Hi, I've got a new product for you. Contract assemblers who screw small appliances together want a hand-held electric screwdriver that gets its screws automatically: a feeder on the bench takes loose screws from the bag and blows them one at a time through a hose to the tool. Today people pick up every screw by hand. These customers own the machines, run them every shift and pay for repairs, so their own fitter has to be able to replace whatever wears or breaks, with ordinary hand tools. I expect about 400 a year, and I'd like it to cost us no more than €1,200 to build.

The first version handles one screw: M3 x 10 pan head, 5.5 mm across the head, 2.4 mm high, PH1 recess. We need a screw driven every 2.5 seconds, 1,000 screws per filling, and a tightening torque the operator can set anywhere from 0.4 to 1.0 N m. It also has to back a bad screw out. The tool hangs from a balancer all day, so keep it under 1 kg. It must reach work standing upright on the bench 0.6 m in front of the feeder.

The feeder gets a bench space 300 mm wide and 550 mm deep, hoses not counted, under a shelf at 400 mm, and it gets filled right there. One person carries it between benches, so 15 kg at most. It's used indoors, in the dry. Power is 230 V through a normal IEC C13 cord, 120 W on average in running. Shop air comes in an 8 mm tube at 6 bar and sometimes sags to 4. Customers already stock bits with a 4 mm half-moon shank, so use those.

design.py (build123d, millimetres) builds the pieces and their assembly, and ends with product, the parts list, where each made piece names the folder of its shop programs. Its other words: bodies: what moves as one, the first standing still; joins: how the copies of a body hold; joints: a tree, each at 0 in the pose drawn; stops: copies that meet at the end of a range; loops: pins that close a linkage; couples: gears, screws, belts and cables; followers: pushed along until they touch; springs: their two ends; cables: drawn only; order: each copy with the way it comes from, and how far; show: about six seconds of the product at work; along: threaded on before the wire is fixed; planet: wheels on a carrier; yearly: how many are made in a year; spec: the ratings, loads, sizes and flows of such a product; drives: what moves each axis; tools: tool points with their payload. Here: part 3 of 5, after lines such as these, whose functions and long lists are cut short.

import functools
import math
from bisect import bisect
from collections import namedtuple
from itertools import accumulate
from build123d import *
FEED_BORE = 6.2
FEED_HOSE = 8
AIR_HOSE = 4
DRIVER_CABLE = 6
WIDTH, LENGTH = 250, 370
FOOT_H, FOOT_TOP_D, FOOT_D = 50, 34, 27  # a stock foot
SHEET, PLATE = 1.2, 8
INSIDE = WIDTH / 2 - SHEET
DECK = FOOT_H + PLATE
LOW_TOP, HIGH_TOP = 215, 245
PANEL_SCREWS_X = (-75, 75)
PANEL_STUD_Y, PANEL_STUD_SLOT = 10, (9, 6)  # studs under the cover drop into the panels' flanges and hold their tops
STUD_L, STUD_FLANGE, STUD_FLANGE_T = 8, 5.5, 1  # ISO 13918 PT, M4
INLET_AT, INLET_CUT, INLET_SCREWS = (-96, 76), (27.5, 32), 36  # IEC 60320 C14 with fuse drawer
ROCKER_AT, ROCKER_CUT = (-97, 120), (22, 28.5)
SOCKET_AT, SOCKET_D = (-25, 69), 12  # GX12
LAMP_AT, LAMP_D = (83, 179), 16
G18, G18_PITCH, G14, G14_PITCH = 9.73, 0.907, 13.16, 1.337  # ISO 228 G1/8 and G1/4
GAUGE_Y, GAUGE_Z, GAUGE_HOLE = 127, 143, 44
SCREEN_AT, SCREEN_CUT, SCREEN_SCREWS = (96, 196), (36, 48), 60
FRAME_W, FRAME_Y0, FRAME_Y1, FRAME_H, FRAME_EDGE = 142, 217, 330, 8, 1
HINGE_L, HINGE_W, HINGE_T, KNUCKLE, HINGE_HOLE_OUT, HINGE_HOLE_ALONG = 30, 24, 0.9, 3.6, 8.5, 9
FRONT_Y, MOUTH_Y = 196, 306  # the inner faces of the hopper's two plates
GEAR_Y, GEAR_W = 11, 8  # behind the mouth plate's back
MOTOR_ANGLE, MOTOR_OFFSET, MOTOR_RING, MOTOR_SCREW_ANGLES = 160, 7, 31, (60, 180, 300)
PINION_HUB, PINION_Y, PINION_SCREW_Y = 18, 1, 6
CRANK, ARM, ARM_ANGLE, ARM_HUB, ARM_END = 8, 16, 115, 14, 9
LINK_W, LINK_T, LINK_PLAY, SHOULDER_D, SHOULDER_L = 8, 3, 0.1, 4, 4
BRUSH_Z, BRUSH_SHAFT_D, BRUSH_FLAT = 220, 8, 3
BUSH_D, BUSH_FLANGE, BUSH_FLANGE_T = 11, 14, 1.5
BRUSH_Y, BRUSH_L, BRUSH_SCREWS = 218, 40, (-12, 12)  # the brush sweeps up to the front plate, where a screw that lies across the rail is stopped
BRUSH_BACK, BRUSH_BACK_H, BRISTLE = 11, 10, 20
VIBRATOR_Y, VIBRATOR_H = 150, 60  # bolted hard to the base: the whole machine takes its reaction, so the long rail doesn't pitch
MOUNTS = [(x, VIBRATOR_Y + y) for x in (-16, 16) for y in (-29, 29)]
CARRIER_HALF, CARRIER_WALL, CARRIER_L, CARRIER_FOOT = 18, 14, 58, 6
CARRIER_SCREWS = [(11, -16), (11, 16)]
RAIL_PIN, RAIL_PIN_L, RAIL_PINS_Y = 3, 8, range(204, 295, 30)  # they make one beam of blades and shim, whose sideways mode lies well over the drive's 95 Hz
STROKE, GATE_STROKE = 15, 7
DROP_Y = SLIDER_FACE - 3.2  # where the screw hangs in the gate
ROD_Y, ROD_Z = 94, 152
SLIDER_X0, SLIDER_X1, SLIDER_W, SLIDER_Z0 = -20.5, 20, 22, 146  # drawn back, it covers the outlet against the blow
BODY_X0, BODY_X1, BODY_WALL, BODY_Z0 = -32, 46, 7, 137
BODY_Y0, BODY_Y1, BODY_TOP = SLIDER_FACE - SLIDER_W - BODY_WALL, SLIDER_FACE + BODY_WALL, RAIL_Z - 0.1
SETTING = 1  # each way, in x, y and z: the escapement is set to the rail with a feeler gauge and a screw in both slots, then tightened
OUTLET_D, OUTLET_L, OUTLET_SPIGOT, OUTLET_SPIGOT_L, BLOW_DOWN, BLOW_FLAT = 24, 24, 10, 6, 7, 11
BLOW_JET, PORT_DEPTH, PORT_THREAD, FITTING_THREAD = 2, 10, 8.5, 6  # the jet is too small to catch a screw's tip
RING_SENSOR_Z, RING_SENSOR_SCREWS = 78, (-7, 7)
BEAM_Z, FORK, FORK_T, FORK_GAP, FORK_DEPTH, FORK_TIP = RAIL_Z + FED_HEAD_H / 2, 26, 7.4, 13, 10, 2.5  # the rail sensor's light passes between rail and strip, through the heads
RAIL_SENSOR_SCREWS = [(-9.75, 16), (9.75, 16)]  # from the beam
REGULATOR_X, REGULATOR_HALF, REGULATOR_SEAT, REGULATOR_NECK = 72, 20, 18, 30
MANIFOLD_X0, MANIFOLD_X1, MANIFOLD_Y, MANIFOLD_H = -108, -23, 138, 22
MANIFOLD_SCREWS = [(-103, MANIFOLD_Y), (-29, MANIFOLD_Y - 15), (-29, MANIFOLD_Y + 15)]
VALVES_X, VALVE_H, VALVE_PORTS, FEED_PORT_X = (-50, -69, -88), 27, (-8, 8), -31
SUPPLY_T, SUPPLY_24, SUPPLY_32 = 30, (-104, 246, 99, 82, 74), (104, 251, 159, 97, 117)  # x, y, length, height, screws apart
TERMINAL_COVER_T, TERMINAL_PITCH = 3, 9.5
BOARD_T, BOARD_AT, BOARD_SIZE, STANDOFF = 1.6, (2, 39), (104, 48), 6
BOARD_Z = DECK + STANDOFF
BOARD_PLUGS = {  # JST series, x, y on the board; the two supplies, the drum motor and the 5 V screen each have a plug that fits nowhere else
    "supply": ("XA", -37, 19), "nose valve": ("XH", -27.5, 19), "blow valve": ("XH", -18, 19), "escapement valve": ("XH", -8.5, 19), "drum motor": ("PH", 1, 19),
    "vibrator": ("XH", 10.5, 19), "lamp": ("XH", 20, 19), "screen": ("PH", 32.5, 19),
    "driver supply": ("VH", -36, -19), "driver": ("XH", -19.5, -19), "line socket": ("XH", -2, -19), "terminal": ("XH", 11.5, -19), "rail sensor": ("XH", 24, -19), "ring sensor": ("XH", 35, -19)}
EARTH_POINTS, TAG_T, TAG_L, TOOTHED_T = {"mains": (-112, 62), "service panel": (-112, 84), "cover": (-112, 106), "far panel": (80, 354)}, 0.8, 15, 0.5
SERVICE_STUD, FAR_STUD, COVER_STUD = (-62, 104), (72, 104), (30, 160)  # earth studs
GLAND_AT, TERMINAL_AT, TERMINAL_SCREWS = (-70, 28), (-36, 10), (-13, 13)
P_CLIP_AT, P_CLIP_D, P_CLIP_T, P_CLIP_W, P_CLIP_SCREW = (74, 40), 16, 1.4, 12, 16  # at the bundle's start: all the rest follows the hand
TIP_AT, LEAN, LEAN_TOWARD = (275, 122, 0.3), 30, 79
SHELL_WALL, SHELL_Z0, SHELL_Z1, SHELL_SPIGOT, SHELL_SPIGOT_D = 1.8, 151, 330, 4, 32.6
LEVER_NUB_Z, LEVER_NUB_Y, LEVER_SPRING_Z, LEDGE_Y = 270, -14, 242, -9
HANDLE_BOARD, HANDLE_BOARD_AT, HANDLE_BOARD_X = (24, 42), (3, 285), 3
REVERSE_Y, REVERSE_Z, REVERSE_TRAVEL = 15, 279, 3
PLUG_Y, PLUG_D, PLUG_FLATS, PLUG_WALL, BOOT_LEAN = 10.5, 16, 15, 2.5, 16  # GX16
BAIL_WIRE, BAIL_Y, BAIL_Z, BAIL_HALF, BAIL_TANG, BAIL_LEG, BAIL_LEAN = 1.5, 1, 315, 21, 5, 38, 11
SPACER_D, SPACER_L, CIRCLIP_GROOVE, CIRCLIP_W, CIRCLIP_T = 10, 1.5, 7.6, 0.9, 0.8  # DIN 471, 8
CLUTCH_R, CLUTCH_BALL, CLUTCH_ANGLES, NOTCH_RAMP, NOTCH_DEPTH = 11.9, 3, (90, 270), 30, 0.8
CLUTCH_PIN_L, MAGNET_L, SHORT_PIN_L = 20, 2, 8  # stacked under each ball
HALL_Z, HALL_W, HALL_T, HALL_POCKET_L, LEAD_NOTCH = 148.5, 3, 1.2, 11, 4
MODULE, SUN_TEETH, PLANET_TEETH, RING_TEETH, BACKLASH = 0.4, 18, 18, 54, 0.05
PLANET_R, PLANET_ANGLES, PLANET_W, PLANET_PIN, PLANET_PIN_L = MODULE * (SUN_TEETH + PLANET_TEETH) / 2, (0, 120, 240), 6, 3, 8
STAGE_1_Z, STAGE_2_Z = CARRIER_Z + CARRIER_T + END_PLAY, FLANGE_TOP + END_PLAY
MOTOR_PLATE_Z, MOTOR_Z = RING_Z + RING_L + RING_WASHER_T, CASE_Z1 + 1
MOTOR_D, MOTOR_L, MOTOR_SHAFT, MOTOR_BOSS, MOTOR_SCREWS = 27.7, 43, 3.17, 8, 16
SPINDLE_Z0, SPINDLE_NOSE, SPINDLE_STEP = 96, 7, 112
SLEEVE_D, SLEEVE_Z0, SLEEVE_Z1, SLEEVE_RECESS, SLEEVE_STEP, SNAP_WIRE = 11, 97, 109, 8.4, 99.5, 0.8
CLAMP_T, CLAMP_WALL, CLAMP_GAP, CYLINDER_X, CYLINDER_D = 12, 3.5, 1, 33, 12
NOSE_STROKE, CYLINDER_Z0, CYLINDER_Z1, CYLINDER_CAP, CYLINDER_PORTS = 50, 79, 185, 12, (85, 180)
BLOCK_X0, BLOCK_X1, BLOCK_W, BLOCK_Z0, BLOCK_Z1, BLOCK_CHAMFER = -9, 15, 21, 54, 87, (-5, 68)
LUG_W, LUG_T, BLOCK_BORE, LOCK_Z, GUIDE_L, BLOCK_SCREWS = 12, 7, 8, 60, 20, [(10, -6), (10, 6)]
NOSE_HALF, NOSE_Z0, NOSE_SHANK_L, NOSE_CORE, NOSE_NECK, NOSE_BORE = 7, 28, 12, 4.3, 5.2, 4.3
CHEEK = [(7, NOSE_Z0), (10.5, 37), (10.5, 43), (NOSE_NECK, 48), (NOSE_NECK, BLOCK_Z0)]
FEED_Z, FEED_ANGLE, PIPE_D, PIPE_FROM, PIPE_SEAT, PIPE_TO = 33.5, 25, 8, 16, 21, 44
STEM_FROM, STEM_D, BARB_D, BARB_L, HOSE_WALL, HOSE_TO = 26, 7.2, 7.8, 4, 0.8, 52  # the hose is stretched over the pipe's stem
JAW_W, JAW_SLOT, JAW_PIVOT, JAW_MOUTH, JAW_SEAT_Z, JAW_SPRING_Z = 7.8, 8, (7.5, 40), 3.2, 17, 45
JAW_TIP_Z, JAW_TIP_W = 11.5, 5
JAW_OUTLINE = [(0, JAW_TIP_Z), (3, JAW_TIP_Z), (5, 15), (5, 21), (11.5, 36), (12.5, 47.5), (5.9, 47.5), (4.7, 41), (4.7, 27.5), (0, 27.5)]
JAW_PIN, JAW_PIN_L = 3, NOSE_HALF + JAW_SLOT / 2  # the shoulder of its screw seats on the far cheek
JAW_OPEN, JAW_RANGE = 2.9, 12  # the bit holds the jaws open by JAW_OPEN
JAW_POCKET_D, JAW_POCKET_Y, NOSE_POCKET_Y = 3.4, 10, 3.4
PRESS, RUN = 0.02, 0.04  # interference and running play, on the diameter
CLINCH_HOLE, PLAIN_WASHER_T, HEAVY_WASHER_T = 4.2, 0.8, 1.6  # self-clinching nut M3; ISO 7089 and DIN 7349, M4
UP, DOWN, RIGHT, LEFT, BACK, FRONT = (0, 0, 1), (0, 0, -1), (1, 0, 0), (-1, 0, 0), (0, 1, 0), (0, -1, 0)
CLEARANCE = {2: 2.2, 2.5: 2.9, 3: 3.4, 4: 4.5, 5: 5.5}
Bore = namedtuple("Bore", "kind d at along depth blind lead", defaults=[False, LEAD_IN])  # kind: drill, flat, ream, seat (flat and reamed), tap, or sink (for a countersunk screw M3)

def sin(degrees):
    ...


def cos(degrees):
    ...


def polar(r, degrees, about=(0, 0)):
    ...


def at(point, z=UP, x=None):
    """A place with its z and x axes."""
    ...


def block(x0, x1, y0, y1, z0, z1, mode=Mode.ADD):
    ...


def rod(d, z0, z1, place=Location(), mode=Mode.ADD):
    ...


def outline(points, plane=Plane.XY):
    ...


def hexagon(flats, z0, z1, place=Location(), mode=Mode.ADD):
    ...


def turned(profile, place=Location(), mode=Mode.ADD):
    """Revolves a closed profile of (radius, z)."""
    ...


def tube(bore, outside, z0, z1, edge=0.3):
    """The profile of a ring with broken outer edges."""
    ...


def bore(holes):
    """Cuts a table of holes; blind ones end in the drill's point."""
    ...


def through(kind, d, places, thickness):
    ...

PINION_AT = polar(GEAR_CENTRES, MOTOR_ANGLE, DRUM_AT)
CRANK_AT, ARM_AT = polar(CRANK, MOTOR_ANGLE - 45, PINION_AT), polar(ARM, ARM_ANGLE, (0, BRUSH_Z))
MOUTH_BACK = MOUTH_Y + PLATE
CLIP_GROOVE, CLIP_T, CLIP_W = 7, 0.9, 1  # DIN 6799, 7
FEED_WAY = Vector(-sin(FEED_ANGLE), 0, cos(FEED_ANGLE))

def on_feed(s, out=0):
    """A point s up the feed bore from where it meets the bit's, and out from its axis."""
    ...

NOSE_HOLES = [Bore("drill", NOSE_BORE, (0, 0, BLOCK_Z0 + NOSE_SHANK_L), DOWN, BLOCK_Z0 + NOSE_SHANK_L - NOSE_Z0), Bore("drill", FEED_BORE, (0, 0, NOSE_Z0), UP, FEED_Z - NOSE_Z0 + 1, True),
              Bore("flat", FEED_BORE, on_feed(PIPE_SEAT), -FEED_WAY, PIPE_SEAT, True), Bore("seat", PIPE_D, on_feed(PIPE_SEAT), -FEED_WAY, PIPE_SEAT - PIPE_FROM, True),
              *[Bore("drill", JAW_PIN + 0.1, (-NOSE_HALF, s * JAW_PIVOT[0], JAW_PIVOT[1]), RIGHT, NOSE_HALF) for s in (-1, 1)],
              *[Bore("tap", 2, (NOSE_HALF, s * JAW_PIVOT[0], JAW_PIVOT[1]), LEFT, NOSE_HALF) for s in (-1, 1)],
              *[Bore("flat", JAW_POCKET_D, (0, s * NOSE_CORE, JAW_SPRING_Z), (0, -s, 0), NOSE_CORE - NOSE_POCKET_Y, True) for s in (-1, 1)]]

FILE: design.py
def make_nose_body(holes=NOSE_HOLES):
    with BuildPart() as nose:
        extrude(outline([*CHEEK, *[(-y, z) for y, z in reversed(CHEEK)]], Plane.YZ), NOSE_HALF, both=True)
        fillet([e for e in nose.edges().filter_by(Axis.X) if abs(e.center().Z - CHEEK[3][1]) < 0.01], 3.5)
        extrude(outline([(p.X, p.Z) for p in (on_feed(PIPE_SEAT, -3), on_feed(PIPE_SEAT, NOSE_NECK), on_feed(3, NOSE_NECK), on_feed(3))], Plane.XZ), NOSE_NECK, both=True)  # boss of the feed bore
        extrude(outline([(p.X, p.Z) for p in (on_feed(PIPE_SEAT, -6), on_feed(PIPE_SEAT, 6), on_feed(PIPE_SEAT + 5, 6), on_feed(PIPE_SEAT + 5, -6))], Plane.XZ), NOSE_HALF, both=True, mode=Mode.SUBTRACT)
        for s in (-1, 1):
            block(-JAW_SLOT / 2, JAW_SLOT / 2, s * NOSE_CORE, s * 12, NOSE_Z0, BLOCK_Z0, Mode.SUBTRACT)
        turned([(0, BLOCK_Z0), *tube(0, BLOCK_BORE - RUN, BLOCK_Z0 - 0.5, BLOCK_Z0 + NOSE_SHANK_L, 0.4)[2:]])
        bore(holes)
    return nose.part


PIPE_L, STEM_Z, BARB_Z = PIPE_TO - PIPE_FROM, STEM_FROM - PIPE_FROM, PIPE_TO - PIPE_FROM - BARB_L
STEM = [(STEM_D / 2, STEM_Z), (STEM_D / 2, BARB_Z), (BARB_D / 2, BARB_Z), (STEM_D / 2, PIPE_L)]
FEED_PIPE = [(FEED_BORE / 2, 0), (PIPE_D / 2 - 0.25, 0), (PIPE_D / 2 + PRESS, 0.4), (PIPE_D / 2 + PRESS, STEM_Z), *STEM, (STEM_D / 2 - 0.35, PIPE_L), (FEED_BORE / 2, PIPE_L - 1)]  # its mouth is a funnel, wider than the hose's bore


def make_feed_pipe():
    with BuildPart() as pipe:
        turned(FEED_PIPE)
    return pipe.part


JAW_HOLES = [Bore("drill", FEED_BORE, (0, 0, 27.5), DOWN, 27.5 - JAW_SEAT_Z, True), Bore("drill", JAW_MOUTH, (0, 0, JAW_TIP_Z), UP, JAW_SEAT_Z - JAW_TIP_Z),
             Bore("drill", JAW_PIN + 0.15, (JAW_W / 2, *JAW_PIVOT), LEFT, JAW_W), Bore("flat", JAW_POCKET_D, (0, 4.7, JAW_SPRING_Z), BACK, JAW_POCKET_Y - 4.7, True)]


def make_jaw(holes=JAW_HOLES):
    """As it lies shut, on the +y side. The screw's head rests on the cone between the two bores, and spreads the jaws when the bit pushes it."""
    with BuildPart() as jaw:
        extrude(outline(JAW_OUTLINE, Plane.YZ), JAW_W / 2, both=True)
        for s in (-1, 1):  # the tip tapers
            extrude(outline([(s * JAW_TIP_W / 2, JAW_TIP_Z), (s * JAW_W / 2, JAW_TIP_Z), (s * JAW_W / 2, JAW_SEAT_Z)], Plane.XZ), JAW_W, both=True, mode=Mode.SUBTRACT)
        bore(holes)
    return jaw.part


# ---------------------------------------------------------------- standard parts
HEADS = {"cap": {2: (3.8, 2), 2.5: (4.5, 2.5), 3: (5.5, 3), 4: (7, 4), 6: (10, 6)}, "pan": {2.2: (4.2, 1.8), 2.5: (5, 2.1), 2.9: (5.5, 2.4), 3: (5.6, 2.4), 4: (8, 3.1)}, "button": {2.5: (4.7, 1.4), 3: (5.7, 1.65)}}
NUTS = {2.5: (5, 2), 3: (5.5, 2.4), 4: (7, 3.2)}


@functools.cache
def make_screw(kind, d, length):
    """ISO 4762 cap, ISO 7045 pan, ISO 7380 button, ISO 10642 countersunk or ISO 4026 set screw."""
    r, tip = d / 2, [(0, -length), (0.38 * d, -length), (d / 2, 0.12 * d - length)]
    with BuildPart() as screw:
        if kind in HEADS:
            wide, high = HEADS[kind][d]
            crown = [(wide / 2, 0.9 * high), (0.45 * wide, high)] if kind == "cap" else [(wide / 2, 0.4 * high), (0.42 * wide, 0.75 * high), (0.28 * wide, high)]
            turned([*tip, (r, 0), (wide / 2, 0), *crown, (0, high)])
        else:
            high = 0
            turned([*tip, *([(r, -0.62 * d), (1.12 * d, 0)] if kind == "countersunk" else [(r, 0)]), (0, 0)])
        if kind == "pan":
            with PolarLocations(0, 2, 0, 180):
                block(-d / 2, d / 2, -0.11 * d, 0.11 * d, 0.4 * high, high, Mode.SUBTRACT)
        else:
            hexagon((0.8 if kind == "cap" else 0.5) * d, high - 0.45 * d, high, mode=Mode.SUBTRACT)
    return screw.part


@functools.cache
def make_nut(d, flats=None, high=None):
    with BuildPart() as nut:
        hexagon(flats or NUTS[d][0], 0, high or NUTS[d][1])
        rod(d, 0, high or NUTS[d][1], mode=Mode.SUBTRACT)
    return nut.part


def make_lock_nut():
    """ISO 10511, M3."""
    with BuildPart() as nut:
        hexagon(NUTS[3][0], 0, NUTS[3][1])
        rod(5.2, 0, 4)
        rod(3, 0, 4, mode=Mode.SUBTRACT)
    return nut.part


def round_part(*profile):
    with BuildPart() as part:
        turned(list(profile))
    return part.part


@functools.cache
def make_dowel(d, length):
    return round_part(*tube(0, d, 0, length, 0.1 * d))


@functools.cache
def make_ball(d):
    with BuildPart() as ball:
        Sphere(d / 2)
    return ball.part


@functools.cache
def make_inner_ring(inside, outside, width):
    return round_part(*tube(inside, inside + 0.32 * (outside - inside), 0, width, 0.05))


@functools.cache
def make_outer_ring(inside, outside, width):
    return round_part(*tube(inside + 0.32 * (outside - inside) + 0.08, outside, 0, width))


@functools.cache
def make_e_clip():
    with BuildPart() as clip:
        with BuildSketch():
            Circle(CLIP_GROOVE)
            Circle(CLIP_GROOVE / 2, mode=Mode.SUBTRACT)
            Polygon((0, -2.9), (3, -2.9), (8, -4.5), (8, 4.5), (3, 2.9), (0, 2.9), align=None, mode=Mode.SUBTRACT)
        extrude(amount=CLIP_T)
    return clip.part


def make_circlip():
    with BuildPart() as clip:
        with BuildSketch():
            with Locations((0, 0.3)):
                Circle(5)
            Rectangle(6.6, 7, align=(Align.CENTER, Align.MAX))
            Circle(7, mode=Mode.INTERSECT)
            Circle(CIRCLIP_GROOVE / 2, mode=Mode.SUBTRACT)
            Rectangle(1.8, 8, align=(Align.CENTER, Align.MAX), mode=Mode.SUBTRACT)
            with Locations((-2.1, -5.4), (2.1, -5.4)):
                Circle(0.6, mode=Mode.SUBTRACT)
        extrude(amount=CIRCLIP_T)
    return clip.part


def make_spring_pin():
    with BuildPart() as pin:
        turned(tube(RAIL_PIN - 1.2, RAIL_PIN, 0, RAIL_PIN_L))
        block(-0.15, 0.15, 0, RAIL_PIN, 0, RAIL_PIN_L, Mode.SUBTRACT)
    return pin.part


def make_plain_washer():
    return round_part(*tube(4.3, 9, 0, PLAIN_WASHER_T, 0.05))


def make_heavy_washer():
    """Spans the escapement's setting holes."""
    return round_part(*tube(4.3, 12, 0, HEAVY_WASHER_T, 0.05))


def make_clinch_nut():
    return round_part((1.5, -0.9), (CLINCH_HOLE / 2, -0.9), (CLINCH_HOLE / 2, 0), (3.15, 0), (3.15, 1.5), (1.5, 1.5))


def make_clutch_magnet():
    return round_part(*tube(0, CLUTCH_BALL, 0, MAGNET_L, 0.15))


P_CLIP_H, P_CLIP_LEGS = P_CLIP_D / 2 + P_CLIP_T, 2 * P_CLIP_T


def make_p_clip():
    """Closed, on z = 0; the bundle runs along y."""
    with BuildPart() as clip:
        with BuildSketch(Plane.XZ):
            with Locations((0, P_CLIP_H)):
                Circle(P_CLIP_H)
            Rectangle(P_CLIP_SCREW + P_CLIP_W / 2, P_CLIP_LEGS, align=Align.MIN)
            with Locations((0, P_CLIP_H)):
                Circle(P_CLIP_D / 2, mode=Mode.SUBTRACT)
        extrude(amount=P_CLIP_W / 2, both=True)
        rod(4.4, 0, P_CLIP_LEGS, Pos(P_CLIP_SCREW, 0), Mode.SUBTRACT)
    return clip.part


def make_snap_ring():
    with BuildPart() as ring:
        Torus(SPINDLE_NOSE / 2, SNAP_WIRE / 2)
        block(0, 5, -0.6, 0.6, -1, 1, Mode.SUBTRACT)
    return ring.part


def make_shoulder_screw():
    with BuildPart() as screw:
        turned([(0, -5), (1.5, -5), (1.5, 0), (SHOULDER_D / 2, 0), (SHOULDER_D / 2, SHOULDER_L), (3.5, SHOULDER_L), (3.5, SHOULDER_L + 3), (0, SHOULDER_L + 3)])
        hexagon(2, SHOULDER_L + 1.2, SHOULDER_L + 3, mode=Mode.SUBTRACT)
    return screw.part


def make_jaw_screw():
    with BuildPart() as screw:
        turned([(0, -3), (1, -3), (1, 0), (JAW_PIN / 2, 0), (JAW_PIN / 2, JAW_PIN_L + 0.1), (2.2, JAW_PIN_L + 0.1), (2.2, JAW_PIN_L + 2.1), (0, JAW_PIN_L + 2.1)])
        hexagon(1.5, JAW_PIN_L + 0.9, JAW_PIN_L + 2.1, mode=Mode.SUBTRACT)
    return screw.part


def make_flanged_bush():
    return round_part((BRUSH_SHAFT_D / 2, -PLATE), (BUSH_D / 2 - 0.3, -PLATE), (BUSH_D / 2 + 0.015, 0.5 - PLATE), (BUSH_D / 2 + 0.015, 0), (BUSH_FLANGE / 2, 0), (BUSH_FLANGE / 2, BUSH_FLANGE_T), (BRUSH_SHAFT_D / 2, BUSH_FLANGE_T))


def make_foot():
    return round_part((7, 0), (FOOT_D / 2 - 1.5, 0), (FOOT_D / 2, 1.5), (FOOT_TOP_D / 2 - 1.2, 31), (FOOT_TOP_D / 2 - 0.6, 32), (FOOT_TOP_D / 2, FOOT_H), (3.2, FOOT_H), (3.2, FOOT_H - 8), (7, FOOT_H - 8))


def make_weld_stud():
    return round_part((0, 0), (STUD_FLANGE / 2, 0), (STUD_FLANGE / 2, STUD_FLANGE_T), (2, STUD_FLANGE_T), (2, STUD_L - 0.4), (1.6, STUD_L), (0, STUD_L))


def make_grommet(hole):
    r = hole / 2
    return round_part((r - 2, -2), (r, -2), (r + 0.8, 0), (r, 0), (r, PLATE), (r + 2, PLATE), (r + 2, PLATE + 2), (r - 2, PLATE + 2))


def make_standoff():
    with BuildPart() as standoff:
        hexagon(5.5, 0, STANDOFF)
        rod(3, -6, 0)
        rod(3, STANDOFF - 4.5, STANDOFF, mode=Mode.SUBTRACT)
    return standoff.part


def hinge_leaf(side, knuckles):
    pitch = HINGE_L / 3
    with BuildPart() as leaf:
        block(-HINGE_L / 2, HINGE_L / 2, side * (KNUCKLE / 2 + 0.2), side * HINGE_W / 2, 0, HINGE_T)
        for k in knuckles:
            x0, x1 = (k - 0.5) * pitch + 0.1 * (k == 0), (k + 0.5) * pitch - 0.1 * (k == 0)
            block(x0, x1, 0, side * KNUCKLE, 0, HINGE_T)
            rod(KNUCKLE, x0, x1, at((0, 0, KNUCKLE / 2), RIGHT))
        rod(1.8 + 0.06 * (side < 0), -HINGE_L / 2, HINGE_L / 2, at((0, 0, KNUCKLE / 2), RIGHT), Mode.ADD if side > 0 else Mode.SUBTRACT)
        bore(through("drill", CLEARANCE[2.5], [(k * HINGE_HOLE_ALONG, side * HINGE_HOLE_OUT) for k in (-1, 1)], HINGE_T))
    return leaf.part


def make_fixed_leaf():
    return hinge_leaf(1, (-1, 1))


def make_lid_leaf():
    return hinge_leaf(-1, (0,))


# ---------------------------------------------------------------- bought: panel parts (z = 0 on the panel's outside) and electrics
INLET_TABS, INLET_BACK, ROCKER_TABS, ROCKER_BACK = [(-7, 2.5), (7, 2.5), (0, 6.5)], 22, [(x, y) for y in (-5, 5) for x in (-5.5, 5.5)], 19
TAB_L, RECEPTACLE_L, RECEPTACLE_GAP = 8, 19, 0.75  # its curled springs grip a tab of 0.8


def make_mains_inlet():
    w, h = INLET_CUT
    with BuildPart() as inlet:
        with BuildSketch() as flange:
            Polygon((-13, -18), (13, -18), (24.5, 0), (13, 18), (-13, 18), (-24.5, 0), align=None)
            fillet(flange.vertices(), 4)
        extrude(amount=3)
        with BuildSketch(Plane.XY.offset(4.5)):  # stands out of the flange round socket and drawer
            RectangleRounded(w - 0.2, h - 0.2, 1.5)
        extrude(amount=-4.5 - INLET_BACK)
        extrude(outline([(-12.2, -3.5), (12.2, -3.5), (12.2, 8), (7.5, 13), (-7.5, 13), (-12.2, 8)], Plane.XY.offset(4.5)), 17, dir=DOWN, mode=Mode.SUBTRACT)
        block(-12.5, 12.5, -15, -5.5, 3.9, 4.5, Mode.SUBTRACT)
        block(-12, 12, -14.5, -6, 3.9, 4.7)  # fuse drawer
        for x, y in INLET_TABS:
            block(x - 1, x + 1, y - 2, y + 2, -14, 1.5)
            block(x - 2.4, x + 2.4, y - 0.4, y + 0.4, -INLET_BACK - TAB_L, -INLET_BACK)
        with Locations((-INLET_SCREWS / 2, 0, 3), (INLET_SCREWS / 2, 0, 3)):
            CounterSinkHole(1.6, 3.36, counter_sink_angle=90)
    return inlet.part


def make_rocker_case():
    w, h = ROCKER_CUT
    with BuildPart() as case:
        extrude(outline([(-13, -15.5), (13, -15.5), (13, 15.5), (-13, 15.5)]), 2.5, dir=UP, taper=15)
        block(0.1 - w / 2, w / 2 - 0.1, 0.1 - h / 2, h / 2 - 0.1, -ROCKER_BACK, 0)
        for s in (-1, 1):
            block(-5, 5, s * (h / 2 - 1), s * (h / 2 + 0.5), -SHEET - 3, -SHEET)  # snaps
        for x, y in ROCKER_TABS:
            block(x - 3.15, x + 3.15, y - 0.4, y + 0.4, -ROCKER_BACK - TAB_L, -ROCKER_BACK)
        block(-9.1, 9.1, -11.6, 11.6, -6, 3, Mode.SUBTRACT)
        rod(2, -10, 10, at((0, 0, 0), RIGHT))
    return case.part


def make_rocker():
    with BuildPart() as rocker:
        extrude(outline([(-10.5, -1.5), (-10.7, 3.2), (0, 4.5), (9.5, 8.2), (11, 2), (10.5, -1.5), (0, -3)], Plane.YZ), 9, both=True)
        rod(2.06, -10, 10, at((0, 0, 0), RIGHT), Mode.SUBTRACT)
    return rocker.part


@functools.cache
def make_receptacle(tab):
    """Its sleeve covers the whole tab; z = 0 is the tab's root."""
    with BuildPart() as receptacle:
        block(-tab / 2 - 1, tab / 2 + 1, -1.8, 1.8, -11, 0)
        rod(4.6, -RECEPTACLE_L, -11)
        block(-tab / 2, tab / 2, -RECEPTACLE_GAP / 2, RECEPTACLE_GAP / 2, -TAB_L - 0.5, 0, Mode.SUBTRACT)
    return receptacle.part


GX_NUT_T, GX12, GX16 = 2, (9.5, 2, 6.5, 3.5), (11.5, 2.5, 7.5, 4.5)  # thread, flange, back and solder cups, from the panel's inside


def gx_socket(d, pins, front, flange, back, cups, flats=None):
    """A GX panel socket: z = 0 is the panel's inside, on which its nut draws the flange; the plug's nut takes the rest of the thread."""
    with BuildPart() as socket:
        rod(d, 0, front)
        if flats:
            block(-flats / 2, flats / 2, -d, d, 0, front, Mode.INTERSECT)
        rod(d + 3, -flange, 0)
        rod(d, -back, 0)
        rod(d - 2.6, 2, front, mode=Mode.SUBTRACT)
        with PolarLocations(d / 4.4, pins, 45):
            rod(1.2, -back - cups, front - 1.5)
    return socket.part

def make_line_socket():
    return gx_socket(SOCKET_D, 4, *GX12)


def make_driver_socket():
    return gx_socket(PLUG_D, 5, *GX16, PLUG_FLATS)


PLUG_THREAD = (GX_NUT_T + 1, GX16[0] - PLUG_WALL + 0.1)


def make_plug_nut():
    z0, z1 = PLUG_THREAD
    with BuildPart() as nut:
        turned([(PLUG_D / 2, z0), (9.3, z0), (9.3, 9.5), (8.2, 10.5), (8.2, 15), (3.1, 15), (3.1, z1), (PLUG_D / 2, z1)])
        with PolarLocations(9.5, 24):
            rod(1, z0, 8, mode=Mode.SUBTRACT)
    return nut.part


BOOT_L = 42


def make_plug_boot():
    ribs = [(r, 24 + 3 * k + z) for k in range(6) for r, z in ((5.2 - 0.18 * k, 0), (5.2 - 0.18 * k, 2), (4.5 - 0.18 * k, 2), (4.5 - 0.18 * k, 3))]
    with BuildPart() as boot:
        turned([(0, -4), (7.4, -4), (7.4, 15), (5.4, 23), *ribs, (0, BOOT_L)], Rot(-BOOT_LEAN, 0, 0))
        rod(DRIVER_CABLE + 0.2, -4, BOOT_L, Rot(-BOOT_LEAN, 0, 0), Mode.SUBTRACT)
        split(bisect_by=Plane.XY)
    return boot.part


def make_lamp_body():
    with BuildPart() as lamp:
        turned([(0, -40), (7.5, -40), (7.5, -16), (LAMP_D / 2, -16), (LAMP_D / 2, 0), (10, 0), (10, 5), (0, 5)])
        for x in (-4, 4):
            block(x - 2, x + 2, -2.5, 2.5, -45, -40)
    return lamp.part


def make_lamp_lens():
    grooves = [(r + dr, z) for r in (7, 4.5) for dr, z in ((0, 14), (0, 13.2), (-1, 13.2), (-1, 14))]
    return round_part((0, 5), (9.7, 5), (9.7, 13), (8.7, 14), *grooves, (1.2, 14), (1.2, 12), (0, 12))


def make_touch_screen():
    with BuildPart() as screen:
        block(-21, 21, -35, 35, -SHEET - 4.5, -SHEET)
        block(0.3 - SCREEN_CUT[0] / 2, SCREEN_CUT[0] / 2 - 0.3, 0.3 - SCREEN_CUT[1] / 2, SCREEN_CUT[1] / 2 - 0.3, -SHEET, 0)
        block(-6, 6, -26, -20, -SHEET - 11, -SHEET - 4.5)
        bore([Bore("tap", 3, (0, s * SCREEN_SCREWS / 2, -SHEET), DOWN, 4.5) for s in (-1, 1)])
    return screen.part


def supply_holes(apart):
    return [Bore("tap", 3, (0, s * apart / 2, 0), UP, 5) for s in (-1, 1)]


def power_supply(length, high, apart):
    """On its edge; the row of terminals looks to -y, under a cover that lets only wires in."""
    with BuildPart() as supply:
        block(-SUPPLY_T / 2, SUPPLY_T / 2, -length / 2, length / 2, 0, high)
        block(-SUPPLY_T / 2, SUPPLY_T / 2, -length / 2, 6 - length / 2, 55, high, Mode.SUBTRACT)
        block(-SUPPLY_T / 3, SUPPLY_T / 3, -length / 2 - TERMINAL_COVER_T, -length / 2, 2, 54)
        for k in range(5):
            rod(4, 0, TERMINAL_COVER_T + 1.5, at((0, -length / 2 - TERMINAL_COVER_T, 9 + TERMINAL_PITCH * k), BACK), Mode.SUBTRACT)
        with BuildSketch(Plane.XY.offset(high)):
            with GridLocations(1, 9, 1, int(length / 9) - 3):
                SlotOverall(20, 4)
        extrude(amount=-2, mode=Mode.SUBTRACT)
        bore(supply_holes(apart))
    return supply.part


def make_feeder_supply():
    return power_supply(*SUPPLY_24[2:])


def make_driver_supply():
    return power_supply(*SUPPLY_32[2:])


TERMINAL_H = 14


def make_terminal_block():
    """Hangs under the base: z = 0 is its seat."""
    with BuildPart() as terminal:
        block(-10.2, 10.2, -5, 6, -TERMINAL_H, 0)
        block(-16.5, 16.5, -2, 5, -3, 0)
        for k in range(4):
            rod(3, -5, -1, at((5 * k - 7.5, 0, -9.5), BACK), Mode.SUBTRACT)
            rod(3.4, -TERMINAL_H, 1.5 - TERMINAL_H, Pos(5 * k - 7.5, 1.5), Mode.SUBTRACT)
        bore([Bore("drill", CLEARANCE[3], (x, 1.5, 0), DOWN, 3) for x in TERMINAL_SCREWS])
    return terminal.part


GLAND_DROP, GLAND_OUT = 15, 44


def make_elbow_gland():
    ribs = [(r, 22 + 3.6 * k + z) for k in range(6) for r, z in ((6.6 - 0.35 * k, 0), (6.6 - 0.35 * k, 2.4), (5.4 - 0.3 * k, 2.4), (5.4 - 0.3 * k, 3.6))]
    with BuildPart() as gland:
        rod(12, 0, PLATE)
        hexagon(15, -4, 0)
        rod(14, -GLAND_DROP - 7.5, -4)
        turned([(0, 0), (6.5, 0), (6.5, 11), (8, 11), (8, 20), *ribs, (4, GLAND_OUT), (0, GLAND_OUT)], at((0, 0, -GLAND_DROP), FRONT))
        rod(DRIVER_CABLE + 0.4, -GLAND_DROP - 3.5, PLATE, mode=Mode.SUBTRACT)
        rod(DRIVER_CABLE + 0.2, 0, GLAND_OUT, at((0, 0, -GLAND_DROP), FRONT), Mode.SUBTRACT)
    return gland.part


def make_earth_tag():
    with BuildPart() as tag:
        with BuildSketch():
            Circle(4)
            Rectangle(4, 9, align=(Align.CENTER, Align.MAX))
            Circle(2.15, mode=Mode.SUBTRACT)
        extrude(amount=TAG_T)
        rod(4.4, 7, TAG_L, at((0, 0, 2.4), FRONT))
    return tag.part


def make_toothed_washer():
    with BuildPart() as washer:
        with BuildSketch():
            Circle(4)
            Circle(2.15, mode=Mode.SUBTRACT)
            with PolarLocations(4, 8):
                Rectangle(1.8, 1, mode=Mode.SUBTRACT)
        extrude(amount=TOOTHED_T)
    return washer.part


def make_rail_sensor():
    """z = 0 is its beam; its fork hangs over rail and strip."""
    with BuildPart() as sensor:
        with BuildSketch(Plane.XZ):
            with Locations((0, -FORK_TIP)):
                Rectangle(FORK, FORK, align=(Align.CENTER, Align.MIN))
                Rectangle(FORK_GAP, FORK_DEPTH, align=(Align.CENTER, Align.MIN), mode=Mode.SUBTRACT)
            with Locations(*RAIL_SENSOR_SCREWS):
                SlotCenterToCenter(2 * SETTING, 3.2, rotation=90, mode=Mode.SUBTRACT)
        extrude(amount=FORK_T)
    return sensor.part


def make_clutch_sensor():
    with BuildPart() as sensor:
        block(-HALL_W / 2, HALL_W / 2, 0, HALL_T - 0.1, -HALL_W / 2, HALL_W / 2)
    return sensor.part


def make_ring_sensor():
    with BuildPart() as sensor:
        block(-12, 12, BODY_Y0 - DROP_Y, 11, -8, 8)
        rod(FEED_HOSE + 2, -8, 8, mode=Mode.SUBTRACT)
        bore([Bore("tap", 3, (x, BODY_Y0 - DROP_Y, 0), BACK, 8) for x in RING_SENSOR_SCREWS])
    return sensor.part


# ---------------------------------------------------------------- bought: drives
GEARMOTOR_L, GEARMOTOR_SHAFT = 55, 21


def make_gearmotor():
    """Its shaft is z; the gearbox's middle lies at +x."""
    with BuildPart() as motor:
        turned([(0, 0), (18.5, 0), (18.5, -24), (17.2, -24), (17.2, 2 - GEARMOTOR_L), (15.2, -GEARMOTOR_L), (5, -GEARMOTOR_L), (5, -GEARMOTOR_L - 2.5), (0, -GEARMOTOR_L - 2.5)], Pos(MOTOR_OFFSET, 0))
        rod(12, 0, 6)
        rod(6.06, -6, 6, mode=Mode.SUBTRACT)
        for y in (-11, 11):
            block(MOTOR_OFFSET - 1.5, MOTOR_OFFSET + 1.5, y - 0.3, y + 0.3, -GEARMOTOR_L - 6, -GEARMOTOR_L)
        bore(GEARMOTOR_HOLES)
    return motor.part


GEARMOTOR_HOLES = [Bore("tap", 3, (*polar(MOTOR_RING / 2, 180 + a, (MOTOR_OFFSET, 0)), 0), DOWN, 3.5) for a in MOTOR_SCREW_ANGLES]


def make_gearmotor_shaft():
    with BuildPart() as shaft:
        turned(tube(0, 6, -5.9, GEARMOTOR_SHAFT))
        block(2.5, 3, -3, 3, 9, GEARMOTOR_SHAFT, Mode.SUBTRACT)
    return shaft.part


VIBRATOR_FOOT, TABLE_HALF = 4, 22


def make_vibrator_base():
    with BuildPart() as base:
        block(-21, 21, -34, 34, 0, VIBRATOR_FOOT)
        extrude(outline([(-26.8, VIBRATOR_FOOT), (17.2, VIBRATOR_FOOT), (19.6, 18), (-24.4, 18)], Plane.YZ), 11, both=True)
        block(-13, 13, -14, 12, 18, VIBRATOR_H - 12)  # coil
        block(-5, 5, -7, 7, VIBRATOR_H - 12, VIBRATOR_H - 8.5)  # pole
        bore(through("drill", CLEARANCE[4], [(x, y - VIBRATOR_Y) for x, y in MOUNTS], VIBRATOR_FOOT))
    return base.part


def make_vibrator_table():
    with BuildPart() as table:
        block(-CARRIER_HALF, CARRIER_HALF, -TABLE_HALF, TABLE_HALF + 2, VIBRATOR_H - 8, VIBRATOR_H)
        for y in (-27.8, 17.4):  # the two inclined leaf springs
            extrude(outline([(y, VIBRATOR_FOOT + 0.05), (y + 0.8, VIBRATOR_FOOT + 0.05), (y + 9.2, VIBRATOR_H - 7), (y + 8.4, VIBRATOR_H - 7)], Plane.YZ), 10, both=True)
        block(-10, 10, TABLE_HALF, 27, VIBRATOR_H - 8, VIBRATOR_H - 2)
        bore([Bore("tap", 4, (x, y, VIBRATOR_H), DOWN, 8) for x, y in CARRIER_SCREWS])
    return table.part


def make_strip_brush():
    with BuildPart() as brush:
        block(-BRUSH_BACK / 2 + 1.5, BRUSH_BACK / 2 + 1.5, -BRUSH_L / 2, BRUSH_L / 2, -BRUSH_BACK_H, 0)
        with GridLocations(1, 4, 1, int(BRUSH_L / 4)):
            rod(3, -BRUSH_BACK_H - BRISTLE, -BRUSH_BACK_H)
        bore([Bore("tap", 3, (BRUSH_BACK / 2 + 1.5, y, -BRUSH_BACK_H / 2), LEFT, 8) for y in BRUSH_SCREWS])
    return brush.part


COMPACT_L, COMPACT_HALF, COMPACT_PORTS, COMPACT_ROD_OUT = 37, 14.5, (-7, -30), 3.5
ROD_STUD_L = SLIDER_X0 - BODY_X0 - COMPACT_ROD_OUT


def make_compact_cylinder():
    """Along z from its front face; the ports look to +y."""
    with BuildPart() as cylinder:
        with BuildSketch():
            RectangleRounded(2 * COMPACT_HALF, 2 * COMPACT_HALF, 3)
            with GridLocations(20, 20, 2, 2):
                Circle(CLEARANCE[3] / 2, mode=Mode.SUBTRACT)
        extrude(amount=-COMPACT_L)
        rod(8.06, -8, 0, mode=Mode.SUBTRACT)
        rod(16, -14 - STROKE - 6, -8, mode=Mode.SUBTRACT)
        bore([Bore("tap", 5, (0, COMPACT_HALF, z), FRONT, 5) for z in COMPACT_PORTS])
    return cylinder.part


def make_compact_rod():
    end = COMPACT_ROD_OUT
    return round_part((0, -14 - STROKE - 6), (7.97, -14 - STROKE - 6), (7.97, -9 - STROKE), (4, -9 - STROKE), (4, end), (2, end), (2, end - 8), (0, end - 8))


def make_rod_stud():
    with BuildPart() as stud:
        hexagon(7, 0, ROD_STUD_L)
        rod(4, -6, ROD_STUD_L + 6)
    return stud.part


def make_driver_motor():
    with BuildPart() as motor:
        turned([(0, -2.5), (MOTOR_BOSS / 2, -2.5), (MOTOR_BOSS / 2, 0), (MOTOR_D / 2 - 1, 0), (MOTOR_D / 2, 1), (MOTOR_D / 2, MOTOR_L), (5, MOTOR_L), (5, MOTOR_L + 3), (0, MOTOR_L + 3)])
        turned([(0, -2.5), (MOTOR_SHAFT / 2 + 0.03, -2.5), (MOTOR_SHAFT / 2 + 0.03, 5), (9.3, 5), (9.3, MOTOR_L - 5), (MOTOR_SHAFT / 2 + 0.03, MOTOR_L - 5), (MOTOR_SHAFT / 2 + 0.03, MOTOR_L + 1), (0, MOTOR_L + 1)], mode=Mode.SUBTRACT)
        for x in (-9, 9):
            block(x - 0.3, x + 0.3, 2, 5, MOTOR_L, MOTOR_L + 5)
        bore([Bore("tap", 2.5, (0, s * MOTOR_SCREWS / 2, 0), UP, 4) for s in (-1, 1)])
    return motor.part


def make_driver_rotor():
    r, end = MOTOR_SHAFT / 2, STAGE_1_Z + 0.3 - MOTOR_Z
    return round_part((0, end), (r, end), (r, 5.1), (9, 5.1), (9, MOTOR_L - 13), (3.5, MOTOR_L - 13), (3.5, MOTOR_L - 5.1), (r, MOTOR_L - 5.1), (r, MOTOR_L + 0.8), (0, MOTOR_L + 0.8))


PISTON_TOP = CYLINDER_Z1 - CYLINDER_CAP - 5


def make_nose_cylinder():
    with BuildPart() as cylinder:
        rod(CYLINDER_D, CYLINDER_Z0, CYLINDER_Z1 - 1)
        for z in (CYLINDER_Z0, CYLINDER_Z1 - CYLINDER_CAP):
            with BuildSketch(Plane.XY.offset(z)):
                Circle(CYLINDER_D / 2 + 1.6)
                Rectangle(CYLINDER_D + 0.4, CYLINDER_D + 0.4, mode=Mode.INTERSECT)
            extrude(amount=CYLINDER_CAP)
        rod(8, CYLINDER_Z0 - 9, CYLINDER_Z0)
        rod(4.06, CYLINDER_Z0 - 9, PISTON_TOP, mode=Mode.SUBTRACT)
        rod(10, PISTON_TOP - 10 - NOSE_STROKE, PISTON_TOP, mode=Mode.SUBTRACT)
        bore([Bore("tap", 5, (0, -CYLINDER_D / 2 - 0.2, z), BACK, 3.8) for z in CYLINDER_PORTS])
    return cylinder.part


def make_nose_rod():
    return round_part((0, BLOCK_Z0 - 4.2), (2, BLOCK_Z0 - 4.2), (2, PISTON_TOP - 10), (4.97, PISTON_TOP - 10), (4.97, PISTON_TOP), (0, PISTON_TOP))


BUTTON_TRAVEL = 2.1


def make_lever_switch():
    """Lies on the board; z runs toward the lever, from the tip of its button."""
    with BuildPart() as switch:
        block(HANDLE_BOARD_X - 5.3, HANDLE_BOARD_X, -6.65, 6.65, -9.2, -2.2)
        block(-1.55, 1.55, -0.65, 0.65, -4.6 - BUTTON_TRAVEL, -2.2, Mode.SUBTRACT)
    return switch.part


def make_switch_button():
    with BuildPart() as button:
        block(-1.5, 1.5, -0.6, 0.6, -4.6, 0)
    return button.part


def make_reverse_switch():
    with BuildPart() as switch:
        block(-3, HANDLE_BOARD_X, -4, 2, -6, 6)
        block(-2.05, 2.05, -1, 2, -2 - REVERSE_TRAVEL / 2, 2 + REVERSE_TRAVEL / 2, Mode.SUBTRACT)
    return switch.part


def make_reverse_knob():
    with BuildPart() as knob:
        block(-2, 2, -1, 9, -2 - REVERSE_TRAVEL / 2, 2 - REVERSE_TRAVEL / 2)
    return knob.part


# ---------------------------------------------------------------- bought: air parts (z = 0 on the face of the port)
def push_in(thread, hose, flats, high, thread_l):
    with BuildPart() as fitting:
        rod(thread, -thread_l, 0)
        hexagon(flats, 0, 0.55 * high)
        turned([(0, 0), (flats / 2 - 0.2, 0), (flats / 2 - 0.2, high - 3), (hose / 2 + 1, high - 3), (hose / 2 + 1, high - 1.5), (flats / 2, high - 1.5), (flats / 2, high), (0, high)])
        rod(hose, 3, high, mode=Mode.SUBTRACT)
        rod(min(6, thread / 2 + 1.4, hose - 1.5), -thread_l, 3, mode=Mode.SUBTRACT)
    return fitting.part


SMALL_FITTING_H, LARGE_FITTING_H = 15, 21


def make_small_fitting():
    return push_in(5, AIR_HOSE, 9, SMALL_FITTING_H, 3.5)


def make_large_fitting():
    return push_in(G18, FEED_HOSE, 14, LARGE_FITTING_H, FITTING_THREAD)


ELBOW_UP, ELBOW_OUT = 13, 22


def make_elbow_fitting():
    with BuildPart() as fitting:
        rod(G18, -6, 0)
        hexagon(12, 0, 5)
        rod(11, 5, ELBOW_UP + 5)
        rod(14, 2, ELBOW_OUT, at((0, 0, ELBOW_UP), RIGHT))
        rod(6, -6, ELBOW_UP + 3, mode=Mode.SUBTRACT)
        rod(6, 0, 8, at((0, 0, ELBOW_UP), RIGHT), Mode.SUBTRACT)
        rod(FEED_HOSE, 8, ELBOW_OUT, at((0, 0, ELBOW_UP), RIGHT), Mode.SUBTRACT)
    return fitting.part


THROTTLE_UP, THROTTLE_OUT = 9, 21


def make_throttle():
    with BuildPart() as throttle:
        turned([(0, -3.3), (2.5, -3.3), (2.5, 0), (4, 0), (4, 3), (3, 3), (3, 15), (1.8, 15), (1.8, 23), (3.4, 23), (3.4, 27.5), (2.9, 28), (0, 28)])
        hexagon(8, 15, 18)
        hexagon(7, 18.5, 21)
        rod(2.5, -3.3, THROTTLE_UP + 1.2, mode=Mode.SUBTRACT)
        rod(2, 0, 4, at((0, 0, THROTTLE_UP), RIGHT), Mode.SUBTRACT)
    return throttle.part


def make_throttle_elbow():
    with BuildPart() as elbow:
        turned(tube(0, 10, 3, 15, 0.6))
        turned([(0, 0), (3.5, 0), (3.5, 6), (5, 7.5), (5, THROTTLE_OUT - 3), (3, THROTTLE_OUT - 3), (3, THROTTLE_OUT - 1.2), (5, THROTTLE_OUT - 1.2), (5, THROTTLE_OUT), (0, THROTTLE_OUT)], at((0, 0, THROTTLE_UP), RIGHT))
        rod(6, 3, 15, mode=Mode.SUBTRACT)
        turned([(0, 0), (1, 0), (1, 8), (AIR_HOSE / 2, 8), (AIR_HOSE / 2, THROTTLE_OUT), (0, THROTTLE_OUT)], at((0, 0, THROTTLE_UP), RIGHT), Mode.SUBTRACT)
    return elbow.part


SLIDE_VALVE_L, SLIDE_VALVE_SLEEVE, SLIDE_VALVE_TRAVEL = 55, (6, 41), 6


def make_slide_valve():
    with BuildPart() as valve:
        rod(G14, -10, 0)
        hexagon(19, 0, SLIDE_VALVE_SLEEVE[0])
        rod(16, 0, SLIDE_VALVE_L)
        turned(tube(0, 20, SLIDE_VALVE_SLEEVE[1] + SLIDE_VALVE_TRAVEL, SLIDE_VALVE_L, 0.8))
        rod(G14, SLIDE_VALVE_L - 10, SLIDE_VALVE_L, mode=Mode.SUBTRACT)
        rod(7, -10, SLIDE_VALVE_L, mode=Mode.SUBTRACT)
    return valve.part


def make_valve_sleeve():
    z0, z1 = SLIDE_VALVE_SLEEVE
    with BuildPart() as sleeve:
        turned([(8.03, z0), (12.5, z0), (13.7, z0 + 1.2), (13.7, z0 + 7), (12.6, z0 + 8.5), (11.8, z0 + 13), (11.8, z1 - 13), (12.6, z1 - 8.5), (13.7, z1 - 7), (13.7, z1 - 1.2), (12.5, z1), (8.03, z1)])
        with PolarLocations(13.9, 36):  # its two bands are knurled
            rod(1.2, z0, z1, mode=Mode.SUBTRACT)
    return sleeve.part


def make_inlet_fitting():
    with BuildPart() as fitting:
        rod(G14, -8, 0)
        hexagon(15, 0, 9)
        rod(14, 9, 12)
        rod(FEED_HOSE, 0, 12, mode=Mode.SUBTRACT)
        rod(11, 7, 12, mode=Mode.SUBTRACT)
        rod(12, 7, 9, mode=Mode.SUBTRACT)
        rod(6.5, -8, 0, mode=Mode.SUBTRACT)
    return fitting.part


def make_inlet_collar():
    return round_part((FEED_HOSE / 2, 7), (6, 7), (6, 9), (5.5, 9), (5.5, 13.5), (7.8, 13.5), (7.8, 16), (7, 17), (FEED_HOSE / 2, 17))


BULKHEAD_L = 28


def make_bulkhead_fitting():
    with BuildPart() as fitting:
        hexagon(17, 0, 13)
        rod(14, 13, BULKHEAD_L)
        turned([(0, 0), (G14 / 2, 0), (G14 / 2, 10.5), (3, 10.5), (3, 13), (FEED_HOSE / 2, 13), (FEED_HOSE / 2, BULKHEAD_L), (0, BULKHEAD_L)], mode=Mode.SUBTRACT)
    return fitting.part


REGULATOR_PORTS = [Bore("tap", G18, (REGULATOR_HALF * x, REGULATOR_HALF * y, 0), (-x, -y, 0), 8) for x, y in ((1, 0), (0, 1), (0, -1))]


def make_regulator():
    with BuildPart() as regulator:
        with BuildSketch(Plane.XY.offset(-REGULATOR_SEAT)):
            RectangleRounded(2 * REGULATOR_HALF, 2 * REGULATOR_HALF, 6)
        extrude(amount=2 * REGULATOR_SEAT)
        turned([(0, -76), (3, -76), (3, -68), (6, -68), (6, -63), (12, -61), (16, -55), (17, -REGULATOR_SEAT), (REGULATOR_NECK / 2, REGULATOR_SEAT), (REGULATOR_NECK / 2, 30), (13.5, 30), (13, 54), (11, 56), (0, 56)])
        with PolarLocations(14, 10):
            rod(3, 34, 56, mode=Mode.SUBTRACT)
        bore(REGULATOR_PORTS)
        rod(6, -REGULATOR_HALF, REGULATOR_HALF, at((0, 0, 0), BACK), Mode.SUBTRACT)
        rod(3, 0, REGULATOR_HALF, at((0, 0, 0), RIGHT), Mode.SUBTRACT)
    return regulator.part


GAUGE_FACE = 25


def make_gauge():
    with BuildPart() as gauge:
        rod(G18, -7, 0)
        hexagon(12, 0, 6)
        turned([(0, 6), (19, 6), (20.5, 7.5), (20.5, GAUGE_FACE + 2), (18.5, GAUGE_FACE + 2), (18.5, GAUGE_FACE - 1), (0, GAUGE_FACE - 1)])
        with Locations(Rot(0, 0, 90)):
            block(-4, 14, -0.5, 0.5, GAUGE_FACE + 0.7, GAUGE_FACE + 1.1)  # pointer
        rod(3, GAUGE_FACE - 1, GAUGE_FACE + 1.3)
        rod(3, -7, 4, mode=Mode.SUBTRACT)
    return gauge.part


def make_gauge_dial():
    with BuildPart() as dial:
        turned(tube(3, 37, GAUGE_FACE - 1, GAUGE_FACE, 0.1))
        with PolarLocations(0, 11, -45, 297):
            block(13, 17, -0.3, 0.3, GAUGE_FACE - 0.4, GAUGE_FACE, Mode.SUBTRACT)
    return dial.part


VALVE_SCREWS = [(-6, -19), (6, 19)]
MANIFOLD_HOLES = [Bore("tap", G18, (FEED_PORT_X, 0, MANIFOLD_H), DOWN, 8), *[Bore("tap", 3, (x + u, v, MANIFOLD_H), DOWN, 6) for x in VALVES_X for u, v in VALVE_SCREWS]]


def make_manifold():
    with BuildPart() as manifold:
        block(MANIFOLD_X0, MANIFOLD_X1, -23, 23, 0, MANIFOLD_H)
        bore([*MANIFOLD_HOLES, *through("drill", CLEARANCE[4], [(x, y - MANIFOLD_Y) for x, y in MANIFOLD_SCREWS], MANIFOLD_H), *[Bore("drill", 4, (x, 0, MANIFOLD_H), DOWN, 12) for x in VALVES_X]])
        rod(8, VALVES_X[-1] - 5, FEED_PORT_X + 3, at((0, 0, MANIFOLD_H / 2), RIGHT), Mode.SUBTRACT)
        for y in (-13, 13):  # exhaust silencers
            turned([(0, 0), (5.5, 0), (5.5, 3), (4, 11), (0, 11)], at((MANIFOLD_X0, y, MANIFOLD_H / 2), LEFT))
    return manifold.part


COIL_Y = -58


def solenoid_valve(ports):
    with BuildPart() as valve:
        block(-9, 9, -28, 28, 0, VALVE_H)
        block(-7.5, 7.5, -40, -28, 3, VALVE_H - 3)
        block(-8.5, 8.5, COIL_Y - 10, -40, 2, VALVE_H - 1)  # coil
        block(-7.5, 7.5, COIL_Y - 7, COIL_Y + 9, VALVE_H - 1, VALVE_H + 14)  # its keyed plug
        bore([*[Bore("tap", 5, (0, y, VALVE_H), DOWN, 5) for y in ports], *through("drill", 3.2, VALVE_SCREWS, VALVE_H), Bore("drill", 4, (0, 0, 0), UP, 14)])
        rod(5, -12, 12, at((0, 0, VALVE_H / 2), BACK), Mode.SUBTRACT)
        bore([Bore("drill", 2.5, (0, y, VALVE_H), DOWN, VALVE_H / 2) for y in ports])
    return valve.part


def make_cylinder_valve():
    return solenoid_valve(VALVE_PORTS)


def make_blow_valve():
    return solenoid_valve((0,))


def make_hose_end():
    """The feed hose where it is stretched over the feed pipe, and has closed behind the barb."""
    free = HOSE_TO - PIPE_FROM
    outside = [(FEED_HOSE / 2, free), (FEED_HOSE / 2, PIPE_L + 2), (STEM_D / 2 + HOSE_WALL, PIPE_L), (BARB_D / 2 + HOSE_WALL, BARB_Z), (STEM_D / 2 + HOSE_WALL, BARB_Z - 2), (STEM_D / 2 + HOSE_WALL, STEM_Z)]
    return round_part(*STEM, (FEED_BORE / 2, PIPE_L + 2), (FEED_BORE / 2, free), *outside)


def tape_band(across, deep):
    with BuildPart() as band:
        with BuildSketch():
            RectangleRounded(across, deep, deep / 2 - 0.5)
            RectangleRounded(across - 1, deep - 1, deep / 2 - 1, mode=Mode.SUBTRACT)
        extrude(amount=6.5, both=True)
    return band.part


# ---------------------------------------------------------------- places
HAND = Pos(TIP_AT) * Rot(0, 0, LEAN_TOWARD) * Rot(-LEAN, 0, 0)


def hand(*point):
    return list((HAND * Pos(*point)).position)


def hand_way(*way):
    return list(Vector(hand(*way)) - Vector(TIP_AT))


def upright(place, y, turn=0, way=FRONT):
    """On a plate that stands across the cabinet: z along way, and x turned by turn from +x toward +z."""
    return at((place[0], y, place[1]), way, (cos(turn), 0, sin(turn)))


def jaw_place(side):
    return HAND * Rot(0, 0, 90 - 90 * side) * Pos(0, *JAW_PIVOT) * Rot(JAW_OPEN, 0, 0) * Pos(0, -JAW_PIVOT[0], -JAW_PIVOT[1])


def planet_place(z, angle):
    return HAND * Rot(0, 0, angle) * Pos(PLANET_R, 0, z) * Rot(0, 0, 180 / PLANET_TEETH)


LID_Z = HIGH_TOP + FRAME_H
LINK_Y = MOUTH_BACK + GEAR_Y + GEAR_W
LINK_ANGLE = math.degrees(math.atan2(ARM_AT[1] - CRANK_AT[1], ARM_AT[0] - CRANK_AT[0]))
MOTOR_PLACE = upright(PINION_AT, MOUTH_Y, MOTOR_ANGLE, BACK)
PINION_PLACE = upright(PINION_AT, MOUTH_BACK + PINION_Y, MOTOR_ANGLE, BACK)
ARM_PLACE = upright((0, BRUSH_Z), LINK_Y - PLATE, ARM_ANGLE, BACK)
COMPACT_PLACE = at((BODY_X0, ROD_Y, ROD_Z), RIGHT, BACK)
OUTLET_PLACE = Pos(STROKE, DROP_Y, BODY_Z0) * Rot(0, 0, 180)
REGULATOR_PLACE = Pos(REGULATOR_X, GAUGE_Y, GAUGE_Z)
VALVE_Z = DECK + MANIFOLD_H
VALVE_FITTINGS = [(x, MANIFOLD_Y + y, VALVE_Z + VALVE_H) for x, ports in zip(VALVES_X, (VALVE_PORTS, (0,), VALVE_PORTS)) for y in ports]
THROTTLES = [*[at((BODY_X0 + z, ROD_Y, ROD_Z + COMPACT_HALF), UP, BACK) for z in COMPACT_PORTS], OUTLET_PLACE * at((BLOW_FLAT, 0, -BLOW_DOWN), RIGHT, DOWN),
             *[HAND * at((CYLINDER_X, -CYLINDER_D / 2 - 0.2, z), FRONT, way) for z, way in zip(CYLINDER_PORTS, (UP, DOWN))]]
ELBOWS = [REGULATOR_PLACE * at((0, REGULATOR_HALF, 0), BACK, LEFT)]
LARGE_FITTINGS = [REGULATOR_PLACE * at((0, -REGULATOR_HALF, 0), FRONT), Pos(FEED_PORT_X, MANIFOLD_Y, VALVE_Z), OUTLET_PLACE * at((0, 0, -OUTLET_L), DOWN)]
BOARD_PLACE = HAND * at((HANDLE_BOARD_X + BOARD_T, *HANDLE_BOARD_AT), LEFT, FRONT)
SWITCH_PLACE = HAND * at((0, LEVER_NUB_Y, LEVER_NUB_Z), FRONT)
BAIL_PLACE = HAND * Pos(0, BAIL_Y, BAIL_Z) * Rot(90 - BAIL_LEAN, 0, 0)
BOOT_PLACE = HAND * Pos(0, PLUG_Y, SHELL_Z1 + 15)
EARTH_STUDS = {"service panel": at((SERVICE_STUD[0], SHEET, SERVICE_STUD[1]), BACK, LEFT), "cover": at((-INSIDE, *COVER_STUD), RIGHT, BACK),
               "far panel": at((FAR_STUD[0], LENGTH - SHEET, FAR_STUD[1]), FRONT, RIGHT)}
BASE_TAGS = {name: Pos(x, y, DECK) for name, (x, y) in EARTH_POINTS.items()}
STUD_TAGS = {name: place * Pos(0, 0, STUD_FLANGE_T) for name, place in EARTH_STUDS.items()}
INLET_RECEPTACLES, ROCKER_RECEPTACLES = [[upright(place, back) * Pos(tab) for tab in tabs] for place, back, tabs in ((INLET_AT, INLET_BACK, INLET_TABS), (ROCKER_AT, ROCKER_BACK, ROCKER_TABS))]
PIPE_PLACE = HAND * at(on_feed(PIPE_FROM), FEED_WAY, BACK)
PANEL_STUDS = [at((x, y, top - SHEET), DOWN) for y, top in ((PANEL_STUD_Y, LOW_TOP), (LENGTH - PANEL_STUD_Y, HIGH_TOP)) for x in PANEL_SCREWS_X]

# ---------------------------------------------------------------- hoses and wiring
BUNDLE_LINE = [  # under the base to the far end, round a loop of slack behind the cabinet, over the driver's head and down to the nose; the feed hose bends at about R 60 or more
    (6, -39, 41), (49, -21, 42), (*P_CLIP_AT, FOOT_H - P_CLIP_H), (77, 84, 30), (81, 125, 14), (70, 190, 22), (48, 255, 37), (34, 319, 38), (49, 386, 37), (68, 525, 22), (74, 577, 46), (79, 607, 95), (83, 604, 152), (85, 569, 198), (81, 440, 247),
    (70, 311, 296), (48, 232, 324), (54, 165, 338), (69, 108, 334), (81, 61, 303), (104, 33, 267), (145, 27, 212), (170, 46, 169), (189, 73, 133)]
WIDE_BANDS, NARROW_BANDS, CLIPPED, FIRST_CARRIED, BUNDLE_TWIST = (0, 4, 15, 16), (18, 20, 23), 2, 14, 7.4
FIRST_LOOSE = 17
WIDE_PACK = {"feed": (-4, 0), "cable": (3.4, -2.7), "blue": (1.2, 3.8), "clear": (5.4, 2.4)}
NARROW_PACK = {"feed": (-2.7, 0), "blue": (3.2, 2.1), "clear": (3.2, -2.1)}


def headings(points, first, last):
    points = [Vector(p) for p in points]
    between = [((b - a).normalized() + (c - b).normalized()).normalized() for a, b, c in zip(points, points[1:], points[2:])]
    return [Vector(first).normalized(), *between, Vector(last).normalized()]


def bundle_stations():
    """The body and the place of each station, z along the bundle, which twists from one to the next up to the driver's head."""
    stations, across = [], Vector(UP)
    for k, (point, way) in enumerate(zip(BUNDLE_LINE, headings(BUNDLE_LINE, (0.99, 0, 0.14), (0.5, 0.55, -0.7)))):
        way = Vector(BACK) if k == CLIPPED else way
        across = (across - way * across.dot(way)).normalized().rotate(Axis((0, 0, 0), way), BUNDLE_TWIST * (0 < k < NARROW_BANDS[1]))
        stations.append(("frame" if k < FIRST_CARRIED else "handpiece" if k < FIRST_LOOSE else "nose", at(point, way, across)))
    return stations


BUNDLE = bundle_stations()
AIR_BAND = HAND * at((-12, -27, 113.5), (0.85, -0.4, -0.15), (0.17, 0, 0.97))


def station(body, place, x=0, y=0, z=0, way=1):
    return [body, list((place * Pos(x, y, z)).position), list(Plane(place).z_dir * way)]


def strand(name, upto=None):
    return [station(body, place, *(WIDE_PACK if k <= WIDE_BANDS[-1] else NARROW_PACK)[name]) for k, (body, place) in enumerate(BUNDLE[:upto])]


def run(first, *points, last, body="frame"):
    """Stations through points: the first and the last heading are given."""
    return [[body, list(p), list(way)] for p, way in zip(points, headings(points, first, last))]


def hand_run(first, *points, last):
    return run(hand_way(*first), *[hand(*p) for p in points], last=hand_way(*last), body="handpiece")


def cable(d, finish, *parts):
    return {"d": d, "finish": finish, "through": [s for part in parts for s in part]}


def pair(d, finishes, apart, stations):
    """Two wires side by side."""
    return [cable(d, finish, [[body, list(Vector(p) + Vector(apart) * s), way] for body, p, way in stations]) for finish, s in zip(finishes, (-0.5, 0.5))]


def plug(name, above=0):
    return BOARD_AT[0] + BOARD_PLUGS[name][1], BOARD_AT[1] + BOARD_PLUGS[name][2], BOARD_Z + BOARD_T + above
